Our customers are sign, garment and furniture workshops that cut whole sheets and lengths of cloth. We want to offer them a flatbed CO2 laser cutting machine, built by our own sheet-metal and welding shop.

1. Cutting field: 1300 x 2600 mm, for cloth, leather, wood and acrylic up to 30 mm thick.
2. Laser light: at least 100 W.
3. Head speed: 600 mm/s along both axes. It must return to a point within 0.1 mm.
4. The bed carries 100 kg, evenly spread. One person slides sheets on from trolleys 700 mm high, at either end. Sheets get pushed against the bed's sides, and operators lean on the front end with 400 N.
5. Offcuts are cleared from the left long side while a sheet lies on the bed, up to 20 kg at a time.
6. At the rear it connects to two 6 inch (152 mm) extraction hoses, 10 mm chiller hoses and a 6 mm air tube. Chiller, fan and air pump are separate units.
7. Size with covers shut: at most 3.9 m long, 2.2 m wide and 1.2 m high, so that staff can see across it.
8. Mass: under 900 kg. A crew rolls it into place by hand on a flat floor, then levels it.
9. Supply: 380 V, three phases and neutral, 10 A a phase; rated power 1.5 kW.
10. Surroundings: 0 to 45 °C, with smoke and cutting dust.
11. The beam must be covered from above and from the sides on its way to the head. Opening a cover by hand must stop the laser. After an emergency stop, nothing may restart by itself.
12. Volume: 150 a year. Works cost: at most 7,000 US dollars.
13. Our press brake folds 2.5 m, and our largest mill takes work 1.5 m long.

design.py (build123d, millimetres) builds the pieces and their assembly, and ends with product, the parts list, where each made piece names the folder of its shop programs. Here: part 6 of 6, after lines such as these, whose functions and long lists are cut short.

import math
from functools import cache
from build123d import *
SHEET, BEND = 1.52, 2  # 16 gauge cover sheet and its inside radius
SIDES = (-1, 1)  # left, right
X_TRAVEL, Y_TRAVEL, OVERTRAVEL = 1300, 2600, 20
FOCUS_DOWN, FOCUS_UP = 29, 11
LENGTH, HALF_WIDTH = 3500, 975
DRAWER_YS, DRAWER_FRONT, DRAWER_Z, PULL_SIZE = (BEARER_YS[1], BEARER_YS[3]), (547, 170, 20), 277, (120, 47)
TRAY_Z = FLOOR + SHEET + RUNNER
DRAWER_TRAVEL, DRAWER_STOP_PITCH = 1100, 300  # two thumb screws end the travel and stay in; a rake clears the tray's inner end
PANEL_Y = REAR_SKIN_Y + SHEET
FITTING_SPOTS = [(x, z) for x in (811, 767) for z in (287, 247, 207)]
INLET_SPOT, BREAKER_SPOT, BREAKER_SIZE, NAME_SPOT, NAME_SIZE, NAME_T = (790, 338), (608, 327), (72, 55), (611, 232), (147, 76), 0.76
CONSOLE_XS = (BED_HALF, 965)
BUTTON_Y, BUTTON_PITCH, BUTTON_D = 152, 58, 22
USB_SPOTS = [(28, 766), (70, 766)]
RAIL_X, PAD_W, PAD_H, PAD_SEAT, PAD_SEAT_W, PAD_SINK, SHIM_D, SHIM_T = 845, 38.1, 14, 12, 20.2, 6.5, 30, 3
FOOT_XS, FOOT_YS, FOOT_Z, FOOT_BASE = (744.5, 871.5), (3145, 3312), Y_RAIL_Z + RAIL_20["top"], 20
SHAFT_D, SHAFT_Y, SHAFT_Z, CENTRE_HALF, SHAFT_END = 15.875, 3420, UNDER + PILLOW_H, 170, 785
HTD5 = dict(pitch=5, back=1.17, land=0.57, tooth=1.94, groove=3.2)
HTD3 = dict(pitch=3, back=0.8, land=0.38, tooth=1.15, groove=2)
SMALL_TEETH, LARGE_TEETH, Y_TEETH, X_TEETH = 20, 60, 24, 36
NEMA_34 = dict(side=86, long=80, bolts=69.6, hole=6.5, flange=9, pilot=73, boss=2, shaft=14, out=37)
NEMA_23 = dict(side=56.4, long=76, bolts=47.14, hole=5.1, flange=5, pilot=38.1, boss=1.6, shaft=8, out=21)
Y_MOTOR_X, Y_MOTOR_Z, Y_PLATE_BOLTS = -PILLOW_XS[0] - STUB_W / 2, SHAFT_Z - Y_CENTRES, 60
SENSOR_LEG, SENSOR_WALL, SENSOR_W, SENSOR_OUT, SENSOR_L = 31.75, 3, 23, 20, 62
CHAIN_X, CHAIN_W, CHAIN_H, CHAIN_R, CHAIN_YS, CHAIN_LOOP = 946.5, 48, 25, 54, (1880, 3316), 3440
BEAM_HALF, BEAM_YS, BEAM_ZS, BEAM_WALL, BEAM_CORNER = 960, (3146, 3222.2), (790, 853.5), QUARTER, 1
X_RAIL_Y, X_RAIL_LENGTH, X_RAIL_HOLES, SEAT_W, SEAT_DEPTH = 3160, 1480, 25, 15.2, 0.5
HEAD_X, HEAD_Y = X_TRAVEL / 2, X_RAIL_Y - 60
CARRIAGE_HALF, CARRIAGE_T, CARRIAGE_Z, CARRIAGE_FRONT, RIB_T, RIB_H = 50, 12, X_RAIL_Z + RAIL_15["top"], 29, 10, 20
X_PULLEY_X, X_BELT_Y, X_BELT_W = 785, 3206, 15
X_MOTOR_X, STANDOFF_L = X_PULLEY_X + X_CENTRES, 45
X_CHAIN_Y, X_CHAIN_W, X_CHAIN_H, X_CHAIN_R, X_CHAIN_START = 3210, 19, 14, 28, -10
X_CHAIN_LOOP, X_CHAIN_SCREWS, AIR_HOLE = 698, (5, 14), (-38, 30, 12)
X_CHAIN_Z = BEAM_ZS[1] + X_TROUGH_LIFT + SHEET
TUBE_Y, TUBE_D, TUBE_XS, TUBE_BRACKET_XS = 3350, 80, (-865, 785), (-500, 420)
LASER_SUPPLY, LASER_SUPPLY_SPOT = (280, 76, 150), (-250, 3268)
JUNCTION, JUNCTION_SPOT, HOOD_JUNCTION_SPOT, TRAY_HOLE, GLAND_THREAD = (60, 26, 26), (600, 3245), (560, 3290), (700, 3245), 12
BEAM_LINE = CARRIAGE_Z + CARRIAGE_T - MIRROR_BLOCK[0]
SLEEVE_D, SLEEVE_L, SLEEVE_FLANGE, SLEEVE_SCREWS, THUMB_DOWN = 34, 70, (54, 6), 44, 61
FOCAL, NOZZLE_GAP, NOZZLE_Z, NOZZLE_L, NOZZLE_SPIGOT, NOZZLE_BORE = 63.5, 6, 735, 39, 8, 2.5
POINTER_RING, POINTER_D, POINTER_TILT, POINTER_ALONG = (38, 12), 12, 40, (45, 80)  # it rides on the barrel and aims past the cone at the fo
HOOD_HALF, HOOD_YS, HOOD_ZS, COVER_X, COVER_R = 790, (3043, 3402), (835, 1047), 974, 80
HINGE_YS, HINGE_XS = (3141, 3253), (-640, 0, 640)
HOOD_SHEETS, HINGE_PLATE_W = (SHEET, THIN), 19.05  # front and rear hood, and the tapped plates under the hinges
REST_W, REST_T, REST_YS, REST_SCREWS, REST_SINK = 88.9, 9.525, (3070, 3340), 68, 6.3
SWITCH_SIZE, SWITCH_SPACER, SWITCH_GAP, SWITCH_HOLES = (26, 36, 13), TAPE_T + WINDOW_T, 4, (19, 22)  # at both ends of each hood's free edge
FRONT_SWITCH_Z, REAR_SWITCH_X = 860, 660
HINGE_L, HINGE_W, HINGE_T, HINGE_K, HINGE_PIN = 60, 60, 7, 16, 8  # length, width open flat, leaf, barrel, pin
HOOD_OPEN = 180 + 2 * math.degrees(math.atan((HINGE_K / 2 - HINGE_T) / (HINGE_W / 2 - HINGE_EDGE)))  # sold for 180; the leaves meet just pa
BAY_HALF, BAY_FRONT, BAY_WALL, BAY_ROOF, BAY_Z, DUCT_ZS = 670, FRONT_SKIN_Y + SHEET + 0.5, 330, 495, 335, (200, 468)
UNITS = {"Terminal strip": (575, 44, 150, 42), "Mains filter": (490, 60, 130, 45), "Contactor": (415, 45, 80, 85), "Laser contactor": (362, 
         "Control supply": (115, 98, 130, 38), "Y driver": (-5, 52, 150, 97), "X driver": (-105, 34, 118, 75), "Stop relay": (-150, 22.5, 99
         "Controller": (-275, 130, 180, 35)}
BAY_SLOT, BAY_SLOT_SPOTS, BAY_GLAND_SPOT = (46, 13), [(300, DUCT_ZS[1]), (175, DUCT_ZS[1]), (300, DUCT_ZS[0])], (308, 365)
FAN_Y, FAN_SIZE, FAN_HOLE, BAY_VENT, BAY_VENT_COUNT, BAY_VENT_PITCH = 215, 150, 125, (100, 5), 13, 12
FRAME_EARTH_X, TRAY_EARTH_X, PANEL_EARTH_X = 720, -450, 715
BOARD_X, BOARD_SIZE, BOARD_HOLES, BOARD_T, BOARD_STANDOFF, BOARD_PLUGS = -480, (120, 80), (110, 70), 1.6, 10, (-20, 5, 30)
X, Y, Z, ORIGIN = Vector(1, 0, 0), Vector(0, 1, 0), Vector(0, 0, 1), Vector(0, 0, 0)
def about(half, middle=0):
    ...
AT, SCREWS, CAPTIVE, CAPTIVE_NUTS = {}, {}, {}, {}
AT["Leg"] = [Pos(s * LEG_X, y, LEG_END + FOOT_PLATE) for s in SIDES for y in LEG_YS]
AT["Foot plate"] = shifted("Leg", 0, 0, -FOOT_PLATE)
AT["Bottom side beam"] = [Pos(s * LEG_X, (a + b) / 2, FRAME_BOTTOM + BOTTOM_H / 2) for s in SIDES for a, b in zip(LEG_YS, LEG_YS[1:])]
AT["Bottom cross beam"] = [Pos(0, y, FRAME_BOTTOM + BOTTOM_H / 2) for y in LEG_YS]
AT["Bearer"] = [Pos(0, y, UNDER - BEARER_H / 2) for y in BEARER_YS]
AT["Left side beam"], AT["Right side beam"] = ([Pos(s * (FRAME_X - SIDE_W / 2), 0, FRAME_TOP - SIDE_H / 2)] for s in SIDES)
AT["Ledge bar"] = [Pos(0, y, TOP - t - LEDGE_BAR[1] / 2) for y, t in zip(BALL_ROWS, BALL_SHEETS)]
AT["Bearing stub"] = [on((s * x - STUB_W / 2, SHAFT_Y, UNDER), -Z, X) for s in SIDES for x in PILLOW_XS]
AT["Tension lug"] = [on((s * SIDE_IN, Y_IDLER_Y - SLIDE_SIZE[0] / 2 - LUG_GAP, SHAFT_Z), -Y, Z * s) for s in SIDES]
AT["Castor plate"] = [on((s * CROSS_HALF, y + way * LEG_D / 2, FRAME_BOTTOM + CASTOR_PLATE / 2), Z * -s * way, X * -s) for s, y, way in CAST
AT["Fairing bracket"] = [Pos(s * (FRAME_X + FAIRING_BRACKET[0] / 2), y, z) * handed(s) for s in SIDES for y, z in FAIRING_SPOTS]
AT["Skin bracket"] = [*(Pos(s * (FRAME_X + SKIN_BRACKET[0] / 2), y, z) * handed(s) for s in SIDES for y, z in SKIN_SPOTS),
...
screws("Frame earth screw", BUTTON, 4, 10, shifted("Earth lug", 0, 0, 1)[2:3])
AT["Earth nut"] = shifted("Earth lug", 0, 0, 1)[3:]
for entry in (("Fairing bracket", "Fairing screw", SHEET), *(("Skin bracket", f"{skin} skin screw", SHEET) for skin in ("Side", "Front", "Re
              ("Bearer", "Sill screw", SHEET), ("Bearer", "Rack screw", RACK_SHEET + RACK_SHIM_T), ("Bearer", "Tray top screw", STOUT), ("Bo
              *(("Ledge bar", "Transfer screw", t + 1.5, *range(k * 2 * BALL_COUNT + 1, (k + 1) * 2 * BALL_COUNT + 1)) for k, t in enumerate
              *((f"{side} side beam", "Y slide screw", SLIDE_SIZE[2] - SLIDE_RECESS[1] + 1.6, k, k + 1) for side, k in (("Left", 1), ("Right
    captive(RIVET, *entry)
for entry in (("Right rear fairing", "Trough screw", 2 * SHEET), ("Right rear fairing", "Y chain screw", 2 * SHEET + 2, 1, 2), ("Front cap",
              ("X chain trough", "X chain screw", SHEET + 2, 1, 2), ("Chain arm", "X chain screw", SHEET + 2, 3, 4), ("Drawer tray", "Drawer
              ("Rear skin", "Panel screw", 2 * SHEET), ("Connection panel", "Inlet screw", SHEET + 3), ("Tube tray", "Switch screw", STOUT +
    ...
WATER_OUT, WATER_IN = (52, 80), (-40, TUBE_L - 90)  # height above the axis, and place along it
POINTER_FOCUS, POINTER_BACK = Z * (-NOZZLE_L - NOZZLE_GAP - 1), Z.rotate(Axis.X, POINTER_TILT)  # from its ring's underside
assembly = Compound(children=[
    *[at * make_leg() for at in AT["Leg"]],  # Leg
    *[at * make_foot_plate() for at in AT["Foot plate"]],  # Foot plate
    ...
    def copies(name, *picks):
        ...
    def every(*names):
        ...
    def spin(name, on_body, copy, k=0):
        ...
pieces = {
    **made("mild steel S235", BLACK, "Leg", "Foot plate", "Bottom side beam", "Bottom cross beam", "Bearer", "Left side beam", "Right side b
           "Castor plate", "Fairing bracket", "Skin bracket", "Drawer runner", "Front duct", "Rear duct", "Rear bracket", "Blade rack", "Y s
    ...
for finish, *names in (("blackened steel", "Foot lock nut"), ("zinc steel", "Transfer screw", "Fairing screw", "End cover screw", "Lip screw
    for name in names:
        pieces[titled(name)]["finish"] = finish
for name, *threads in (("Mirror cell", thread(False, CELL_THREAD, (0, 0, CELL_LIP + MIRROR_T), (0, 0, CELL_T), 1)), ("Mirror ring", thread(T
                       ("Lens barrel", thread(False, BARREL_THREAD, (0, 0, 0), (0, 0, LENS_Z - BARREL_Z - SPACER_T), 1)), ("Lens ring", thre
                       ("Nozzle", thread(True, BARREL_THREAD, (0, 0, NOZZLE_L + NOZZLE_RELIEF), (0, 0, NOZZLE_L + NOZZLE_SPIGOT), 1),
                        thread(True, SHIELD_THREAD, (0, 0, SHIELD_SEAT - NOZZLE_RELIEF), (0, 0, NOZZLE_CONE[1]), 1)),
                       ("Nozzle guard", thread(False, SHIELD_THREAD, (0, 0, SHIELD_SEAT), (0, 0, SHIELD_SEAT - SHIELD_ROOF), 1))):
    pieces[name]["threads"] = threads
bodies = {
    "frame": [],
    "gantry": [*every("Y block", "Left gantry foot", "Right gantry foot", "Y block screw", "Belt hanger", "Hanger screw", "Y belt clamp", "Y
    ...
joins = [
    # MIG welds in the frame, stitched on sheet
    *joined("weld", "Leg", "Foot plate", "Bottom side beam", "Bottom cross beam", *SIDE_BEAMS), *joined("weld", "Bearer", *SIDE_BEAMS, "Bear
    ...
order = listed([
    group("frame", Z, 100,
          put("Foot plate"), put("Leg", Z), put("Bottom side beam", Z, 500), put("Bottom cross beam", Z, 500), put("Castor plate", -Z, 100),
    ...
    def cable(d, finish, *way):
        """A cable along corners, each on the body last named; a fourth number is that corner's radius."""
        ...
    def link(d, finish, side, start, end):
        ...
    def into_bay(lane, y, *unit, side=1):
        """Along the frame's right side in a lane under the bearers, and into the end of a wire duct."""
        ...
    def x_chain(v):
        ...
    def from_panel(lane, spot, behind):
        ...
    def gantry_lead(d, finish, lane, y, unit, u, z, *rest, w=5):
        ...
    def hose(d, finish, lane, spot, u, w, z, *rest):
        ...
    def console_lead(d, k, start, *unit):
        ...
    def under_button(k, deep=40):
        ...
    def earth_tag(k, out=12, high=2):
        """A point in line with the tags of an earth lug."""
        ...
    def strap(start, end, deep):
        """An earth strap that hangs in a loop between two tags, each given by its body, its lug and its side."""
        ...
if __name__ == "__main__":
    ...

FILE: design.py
    def switch_lead(k, y, side, *way):
        """From the back of a hood switch along the tube tray to one end of the hoods' junction block."""
        start, (x, _) = (AT["Hood switch"][k - 1] * Pos(-SWITCH_SIZE[0], 0, 12)).position, HOOD_JUNCTION_SPOT
        return cable(4, GREY_PVC, "gantry", tuple(start), *((*spot, start.Z) for spot in way), (x + side * JUNCTION[0] / 2, y, start.Z))

    EARTH_PVC, BLACK_PVC, GREY_PVC, RED_PVC, BLUE_PVC, HOSE = "#9ac020 plastic", "black rubber", "grey plastic", "red plastic", "#2a6fd0 plastic", "#e8eef0 plastic"
    LANE_Z, RISE_Y, JUNCTION_TOP, PIN_Z = DUCT_ZS[1], CHAIN_YS[1] - 50, BEAM_ZS[1] + JUNCTION[2], BEAM_LINE + 26
    (JUNCTION_X, JUNCTION_Y), (SUPPLY_LEFT, SUPPLY_RIGHT) = JUNCTION_SPOT, about(LASER_SUPPLY[0] / 2, LASER_SUPPLY_SPOT[0])
    Y_HOME, X_HOME = (tuple((at * Pos(0, 0, -SENSOR_L)).position) for at in AT["Home switch"])
    AIR_HOLE_X, AIR_HOLE_Y, X_CHAIN_TOP = HEAD_X + AIR_HOLE[0], HEAD_Y + AIR_HOLE[1], X_CHAIN_Z + X_CHAIN_H / 2 + 0.5 + 2 * X_CHAIN_R
    ELBOW = tuple((AT["Air elbow"][0] * Pos(0, 18, 14)).position)
    POINTER_PLUG = (AT["Red pointer"][0] * Pos(POINTER_FOCUS + POINTER_BACK * (POINTER_ALONG[1] - 5) - X * POINTER_D / 2)).position
    SWITCH_LEAD_Y, (HOOD_JUNCTION_X, HOOD_JUNCTION_Y) = HOOD_YS[0] + SHEET + 12, HOOD_JUNCTION_SPOT

    # Rails, all
    #   380 V three-phase, 10 A: inlet, main breaker, terminal strip; earth goes from the inlet to a stud in its panel, from the strip to a screw
    #     on the tray and on to one on the frame, with the laser supply's lead to one on the gantry, and by straps to spine, hoods and end covers
    #   230 V, 8 A: one phase through the filter to the 24 V supply, through the contactor to the 48 V supply, and on through the laser contactor to the laser supply (6 A)
    #   48 V, 7.3 A: motor supply to the Y driver (5 A a phase, 4 x 1.5 mm2 to the Y motor) and the X driver (2.8 A, 4 x 0.75 mm2 through the Y chain)
    #   24 V, 4.5 A: control supply to both safety relays, the bay's fan and the relay board (fused at 1 A); through the stop relay to the contactor's coil,
    #     the controller and both home switches; through the hood relay to the laser contactor's coil
    #   5 V, 1 A: controller to the keypad, the USB sockets and the red pointer
    #   30 kV, 32 mA: laser supply to the tube's anode; the cathode returns to the supply
    # The key switch and the emergency stop lie in both channels of the stop relay, so either cuts the drives, the laser and the controller, and ends the job.
    # Releasing them starts nothing: the relay closes only on the start button, and only if the contactor's mirror contact shows that it had opened.
    # The four hood switches lie in both channels of the hood relay, on a cable of their own. It finds a short or a break in either channel, drops the
    # laser contactor, whose mirror contact it watches, and pauses the controller by its door input until the job is resumed at the keypad.
    # The controller gives step and direction to each driver. The Y home switch has its own lead to it; the X home switch, the pointer
    # and the laser's power signal share a 12-core cable from the junction block. The steppers have no encoder and no brake.
    # The relay board carries no mains. From the controller or the console's latching button it gives 24 V, through two rear sockets, to the coils of the
    # exhaust fan's and the air pump's own starters. It frees the laser only while the chiller's flow switch (third socket) is closed. The laser supply feeds its own fan.
    cables = [
        cable(9, BLACK_PVC, (INLET_SPOT[0], PANEL_Y - 25, INLET_SPOT[1]), (INLET_SPOT[0], PANEL_Y - 100, INLET_SPOT[1]), (BREAKER_SPOT[0] + 15, PANEL_Y - 100, INLET_SPOT[1]), (BREAKER_SPOT[0] + 15, PANEL_Y - 60, INLET_SPOT[1])),
        cable(9, BLACK_PVC, (BREAKER_SPOT[0] - 15, PANEL_Y - 60, BREAKER_SPOT[1]), (BREAKER_SPOT[0] - 15, PANEL_Y - 200, BREAKER_SPOT[1]), (720, PANEL_Y - 250, LANE_Z - 45), (720, 480, LANE_Z - 45),
              (740, *BAY_GLAND_SPOT), (UNITS["Terminal strip"][0] + 22, *BAY_GLAND_SPOT)),
        cable(3, EARTH_PVC, (UNITS["Terminal strip"][0] + 22, BAY_WALL - 2, BAY_Z - 25), earth_tag(1, 45), earth_tag(1)),
        cable(3, EARTH_PVC, earth_tag(1, -12), earth_tag(1, -40), (earth_tag(1)[0], 318, DUCT_ZS[0]), (FRAME_EARTH_X, 318, DUCT_ZS[0]), earth_tag(3, 60, 10), earth_tag(3, 30), earth_tag(3)),
        cable(3, EARTH_PVC, earth_tag(4, PANEL_EARTH_X + 13 - INLET_SPOT[0], 14), earth_tag(4, -38, 14), earth_tag(4, -24), earth_tag(4, -12)),
        cable(3, EARTH_PVC, "gantry", earth_tag(2, TRAY_EARTH_X - SUPPLY_LEFT, 10), earth_tag(2, -35, 10), earth_tag(2, -24), earth_tag(2, -12)),
        cable(3, EARTH_PVC, "gantry", earth_tag(2), earth_tag(2, 45), earth_tag(2, 45, 130), earth_tag(6, 10, 60), earth_tag(6, 10, 1)),
        strap(("gantry", 5, 1), ("front hood", 8, -1), 60), strap(("gantry", 5, -1), ("rear hood", 9, 1), 60), strap(("gantry", 6, -1), ("gantry", 10, 1), 30), strap(("gantry", 7, 1), ("gantry", 11, -1), 30),
        link(4, BLACK_PVC, 1, ("Terminal strip", 575), ("Mains filter", 500)), link(4, BLACK_PVC, -1, ("Mains filter", 475), ("Contactor", 425)), link(4, BLACK_PVC, -1, ("Mains filter", 500), ("Control supply", 150)),
        link(4, BLACK_PVC, -1, ("Contactor", 400), ("Motor supply", 300)), link(4, BLACK_PVC, -1, ("Contactor", 400), ("Laser contactor", 350)),
        link(4, RED_PVC, -1, ("Motor supply", 225), ("Y driver", -5)), link(4, RED_PVC, -1, ("Motor supply", 250), ("X driver", -105)),
        link(4, RED_PVC, -1, ("Control supply", 75), ("Stop relay", -150)), link(4, RED_PVC, -1, ("Control supply", 125), ("Hood relay", -175)), link(4, RED_PVC, 1, ("Control supply", 100), ("Relay board", BOARD_X + BOARD_PLUGS[2])),
        link(4, RED_PVC, -1, ("Stop relay", -150), ("Controller", -225)), link(4, RED_PVC, 1, ("Stop relay", -150), ("Contactor", 425)),

        link(4, RED_PVC, 1, ("Hood relay", -175), ("Laser contactor", 375)), link(4, GREY_PVC, 1, ("Hood relay", -175), ("Controller", -325)),
        cable(4, GREY_PVC, (12 - BAY_HALF, FAN_Y + FAN_SIZE / 2 - 8, BAY_Z - FAN_SIZE / 2 + 8), (45 - BAY_HALF, FAN_Y + FAN_SIZE / 2 - 8, BAY_Z - FAN_SIZE / 2 + 8), *into_bay(45 - BAY_HALF, 308, "Control supply", 100, side=-1)),
        link(4, GREY_PVC, 1, ("Controller", -225), ("Y driver", -9)), link(4, GREY_PVC, 1, ("Controller", -225), ("X driver", -109)), link(4, GREY_PVC, 1, ("Controller", -325), ("Relay board", BOARD_X + BOARD_PLUGS[1])),
        *(cable(4, GREY_PVC, *from_panel(lane, spot, 16), (lane, 600, LANE_Z - 45), (lane, 450, DUCT_ZS[0]), *into_bay(lane, 290 + 6 * k, "Relay board", BOARD_X + plug, side=-1))
          for k, (lane, spot, plug) in enumerate(zip((770, 760, 750), FITTING_SPOTS[3:], BOARD_PLUGS))),
        cable(7, BLACK_PVC, (Y_MOTOR_X + 60, SHAFT_Y - NEMA_34["side"] / 2, LANE_Z), (Y_MOTOR_X + 60, SHAFT_Y - 80, LANE_Z), (730, SHAFT_Y - 80, LANE_Z), *into_bay(730, 318, "Y driver", -1)),
        cable(4, GREY_PVC, Y_HOME, (*Y_HOME[:2], Y_HOME[2] - 16), (790, Y_HOME[1] + 40, Y_HOME[2] - 16), (790, Y_HOME[1] + 40, LANE_Z + 12), (790, 400, LANE_Z + 12), *into_bay(790, 298, "Controller", -325)),
        console_lead(5, -2.5, [tuple((AT["Keypad"][0] * Pos(0, 0, z)).position) for z in (-22, -50)], "Controller", -325, -2),
        console_lead(5, -1.5, under_button(0), "Stop relay", -150, -8), console_lead(4, -0.5, under_button(1, 35), "Stop relay", -150, 8), console_lead(4, 0.5, under_button(2, 35), "Relay board", BOARD_X + BOARD_PLUGS[0]),
        cable(5, GREY_PVC, *under_button(3), (BUTTONS[3].position.X, BUTTON_Y - 30, 865), (BUTTONS[0].position.X, BUTTON_Y - 30, 865), *under_button(0)[::-1]),
        *(console_lead(4, k + 0.5, [(CONSOLE_XS[1] - 20, y, z), (CONSOLE_XS[1] - 60, y, z)], "Controller", -225, 2 * k - 3) for k, (y, z) in enumerate(USB_SPOTS, 1)),
        # Through the Y chain
        gantry_lead(7, BLACK_PVC, 745, 311, ("Laser contactor", 350, -10), -10, 925, (SUPPLY_RIGHT, RISE_Y, 925)),
        gantry_lead(6, BLACK_PVC, 760, 304, ("X driver", -101), -2.5, 975, (X_MOTOR_X, RISE_Y, 975), (X_MOTOR_X, X_BELT_Y + NEMA_23["side"] / 2, 975)),
        gantry_lead(6, GREY_PVC, 775, 296, ("Controller", -225), 4.5, 995, (JUNCTION_X - 10, JUNCTION_Y, 995), (JUNCTION_X - 10, JUNCTION_Y, JUNCTION_TOP)),
        gantry_lead(5, GREY_PVC, 805, 289, ("Hood relay", -175, -8), 12, 885, (950, 3330, 885), (840, HOOD_JUNCTION_Y, 872), (HOOD_JUNCTION_X + JUNCTION[0] / 2, HOOD_JUNCTION_Y, 872), w=-3.5),
        hose(10, HOSE, 840, FITTING_SPOTS[1], -8, -3.5, 905, (830, TUBE_Y, BEAM_LINE + WATER_IN[0]), (TUBE_XS[0] + WATER_IN[1] + 25, TUBE_Y, BEAM_LINE + WATER_IN[0])),
        hose(10, HOSE, 822, FITTING_SPOTS[0], 3, -3.5, 1015, (830, TUBE_Y, BEAM_LINE + WATER_OUT[0]), (TUBE_XS[0] + WATER_OUT[1] + 25, TUBE_Y, BEAM_LINE + WATER_OUT[0])),
        hose(6, BLUE_PVC, 806, FITTING_SPOTS[2], 11.5, 5, 892, (840, RISE_Y + 8, 892), *x_chain(-3), (AIR_HOLE_X - 2, X_CHAIN_Y - 3, X_CHAIN_TOP), (AIR_HOLE_X - 2, AIR_HOLE_Y + 1.5, X_CHAIN_TOP + 8),
             (AIR_HOLE_X - 2, AIR_HOLE_Y + 1.5, CARRIAGE_Z - 15), "barrel", (*ELBOW[:2], ELBOW[2] + 25), ELBOW),
        # On the gantry
        cable(3, GREY_PVC, "gantry", (JUNCTION_X - JUNCTION[0] / 2, JUNCTION_Y, JUNCTION_TOP - 8), (JUNCTION_X - 100, JUNCTION_Y + 14, JUNCTION_TOP - 8), *x_chain(3.5), (AIR_HOLE_X + 3, X_CHAIN_Y + 3.5, X_CHAIN_TOP),
              (AIR_HOLE_X + 3, AIR_HOLE_Y - 2.5, X_CHAIN_TOP), (AIR_HOLE_X + 3, AIR_HOLE_Y - 2.5, CARRIAGE_Z - 40), "barrel", (AIR_HOLE_X - 10, POINTER_PLUG.Y, POINTER_PLUG.Z), tuple(POINTER_PLUG)),
        cable(4, GREY_PVC, "gantry", (JUNCTION_X - 22, JUNCTION_Y, JUNCTION_TOP), (JUNCTION_X - 22, JUNCTION_Y, 915), (SUPPLY_RIGHT, JUNCTION_Y, 915)),
        cable(4, GREY_PVC, "gantry", X_HOME, (*X_HOME[:2], BEAM_ZS[0] - 8), (*TRAY_HOLE, BEAM_ZS[0] - 8), (*TRAY_HOLE, JUNCTION_TOP - 6), (JUNCTION_X + JUNCTION[0] / 2, JUNCTION_Y, JUNCTION_TOP - 6)),
        switch_lead(1, HOOD_JUNCTION_Y - 6, -1, (-850, SWITCH_LEAD_Y), (-850, 3310), (440, 3310), (490, HOOD_JUNCTION_Y - 6)), switch_lead(2, HOOD_JUNCTION_Y - 8, 1, (850, SWITCH_LEAD_Y), (850, HOOD_JUNCTION_Y - 8)),
        switch_lead(3, HOOD_JUNCTION_Y + 8, -1, (-REAR_SWITCH_X, 3310), (465, 3310), (500, HOOD_JUNCTION_Y + 8)), switch_lead(4, HOOD_JUNCTION_Y + 8, 1, (REAR_SWITCH_X, HOOD_JUNCTION_Y + 8)),
        *(cable(d, finish, "gantry", (start, TUBE_Y - 60, PIN_Z), (pin, TUBE_Y - 60, PIN_Z), (pin, TUBE_Y - 2, PIN_Z))
          for d, finish, start, pin in ((6, RED_PVC, SUPPLY_RIGHT, TUBE_XS[1] - 15), (3, BLACK_PVC, SUPPLY_LEFT, TUBE_XS[0] + 15))),
    ]

    REAR_SHUT = -math.degrees((SHEET - HOOD_SHEETS[1]) / (REST_YS[1] - HINGE_YS[1]))  # the thinner hood sinks this far onto its rests
    product = {
        "name": "Flatbed CO2 laser cutter 1300 x 2600",
        "yearly": 150,
        "pieces": pieces,
        "bodies": bodies,
        "joins": joins,
        "joints": [
            {"name": "Y", "type": "slide", "on": "frame", "moves": "gantry", "at": [RAIL_X, sum(FOOT_YS) / 2, FOOT_Z], "axis": [0, 1, 0], "range": [-Y_TRAVEL - OVERTRAVEL, OVERTRAVEL]},
            {"name": "X", "type": "slide", "on": "gantry", "moves": "head", "at": [HEAD_X, X_RAIL_Y, CARRIAGE_Z], "axis": [1, 0, 0], "range": [-X_TRAVEL - OVERTRAVEL, OVERTRAVEL]},
            {"name": "focus", "type": "slide", "on": "head", "moves": "barrel", "at": [HEAD_X, HEAD_Y, CARRIAGE_Z - THUMB_DOWN], "axis": [0, 0, 1], "range": [-FOCUS_DOWN, FOCUS_UP], "holds_by": ["Thumb screw-1", "Lens barrel-1"]},
            spin("cross shaft", "frame", "Centre shaft"), spin("Y rotor", "frame", "Y motor shaft"), spin("left idler", "frame", "Y idler", 0), spin("right idler", "frame", "Y idler", 1),
            spin("X pulley", "gantry", "X double pulley"), spin("X idler", "gantry", "X idler"), spin("X rotor", "gantry", "X motor shaft"),
            *({"name": name, "type": "hinge", "on": "gantry", "moves": name, "at": [0, y, HOOD_ZS[1] + HINGE_K / 2], "axis": [way, 0, 0], "range": [shut, HOOD_OPEN], "holds_by": [f"Hinge moving leaf-{k}", f"Hinge fixed leaf-{k}"]}
              for name, y, way, k, shut in zip(("front hood", "rear hood"), HINGE_YS, SIDES, (1, 4), (0, REAR_SHUT))),
            *({"name": name, "type": "slide", "on": "frame", "moves": name, "at": [DRAWER_X, y, TRAY_Z], "axis": [-1, 0, 0], "range": [0, DRAWER_TRAVEL]}
              for name, y in zip(("front drawer", "rear drawer"), DRAWER_YS)),
        ],
        "stops": [
            {"joint": "Y", "at": -Y_TRAVEL - OVERTRAVEL, "between": ["Right gantry foot-1", "Y buffer-3"]}, {"joint": "Y", "at": OVERTRAVEL, "between": ["Right gantry foot-1", "Y buffer-4"]},
            {"joint": "X", "at": -X_TRAVEL - OVERTRAVEL, "between": ["Carriage-1", "X buffer-1"]}, {"joint": "X", "at": OVERTRAVEL, "between": ["Carriage-1", "X buffer-2"]},
            *({"joint": "focus", "at": end, "between": ["Lens barrel-1", "Thumb screw-1"]} for end in (-FOCUS_DOWN, FOCUS_UP)),
            {"joint": "front hood", "at": 0, "between": ["Front hood-1", "Hood rest-1"]}, {"joint": "front hood", "at": HOOD_OPEN, "between": ["Hinge moving leaf-1", "Hinge fixed leaf-1"]},
            {"joint": "rear hood", "at": REAR_SHUT, "between": ["Rear hood-1", "Hood rest-1"]}, {"joint": "rear hood", "at": HOOD_OPEN, "between": ["Hinge moving leaf-4", "Hinge fixed leaf-4"]},
            {"joint": "front drawer", "at": 0, "between": ["Drawer front-1", "Left skin-1"]}, {"joint": "rear drawer", "at": 0, "between": ["Drawer front-2", "Left skin-1"]},
            {"joint": "front drawer", "at": DRAWER_TRAVEL, "between": ["Drawer stop-1", "Left skin-1"]}, {"joint": "rear drawer", "at": DRAWER_TRAVEL, "between": ["Drawer stop-3", "Left skin-1"]},
        ],
        "couples": [
            {"follows": "cross shaft", "drive": "Y", "ratio": -360 / (Y_TEETH * HTD5["pitch"]), "between": ["Y drive pulley-2", "Y belt clamp-2"], "belt": "Y belt-2"},
            {"follows": "Y rotor", "drive": "cross shaft", "between": ["Y motor pulley-1", "Y large pulley-1"], "belt": "Y reduction belt-1"},
            {"follows": "left idler", "drive": "cross shaft", "between": ["Y idler-1", "Y drive pulley-1"], "belt": "Y belt-1"},
            {"follows": "right idler", "drive": "cross shaft", "between": ["Y idler-2", "Y drive pulley-2"], "belt": "Y belt-2"},
            {"follows": "X pulley", "drive": "X", "ratio": 360 / (X_TEETH * HTD3["pitch"]), "between": ["X double pulley-1", "X belt clamp-1"], "belt": "X belt-1"},
            {"follows": "X rotor", "drive": "X pulley", "between": ["X motor pulley-1", "X double pulley-1"], "belt": "X reduction belt-1"},
            {"follows": "X idler", "drive": "X pulley", "between": ["X idler-1", "X double pulley-1"], "belt": "X belt-1"},
        ],
        # A third of the holding torque at full speed and half of it at the start, through 3 to 1 and the pulley's radius
        "drives": [{"joint": "Y", "by": ["Y motor-1", "Y motor shaft-1"], "rated": 235, "peak": 350, "speed": 600}, {"joint": "X", "by": ["X motor-1", "X motor shaft-1"], "rated": 100, "peak": 150, "speed": 600}],
        "tools": [{"on": "Nozzle-1", "at": [HEAD_X, HEAD_Y, NOZZLE_Z], "payload_kg": 0}],
        "slings": [*([copy, "frame", "gantry"] for copy in every("Front bellows", "Rear bellows", "Y chain")), ["X chain-1", "gantry", "head"]],
        "cables": cables,
        "order": order,
        "carries": [{"on": copies("Blade"), "newtons": 1000}],
        "show": [{"move": {"Y": -1500, "X": -300}, "seconds": 2.5}, {"move": {"X": -1100}, "seconds": 1.4}, {"move": {"Y": -900}, "seconds": 1}, {"move": {"X": -300}, "seconds": 1.4}, {"move": {"Y": 0, "X": 0}, "seconds": 1.6}],
        "spec": {"size": [2 * HALF_WIDTH, LENGTH, HOOD_ZS[1] + HINGE_K], "grams": 760000, "volts": 380, "watts": 1500, "celsius": [0, 45],
                 "flows": [{"of": "air", "bar": 0.3, "in": list((AT["Air elbow"][0] * Pos(0, 16, 14)).position), "out": [HEAD_X, HEAD_Y, NOZZLE_Z + 1], "bore": 2},
                           {"of": "water", "bar": 0.5, **{port: [TUBE_XS[0] + along + 23, TUBE_Y, BEAM_LINE + high] for port, (high, along) in (("in", WATER_IN), ("out", WATER_OUT))}, "bore": 4}]},
    }
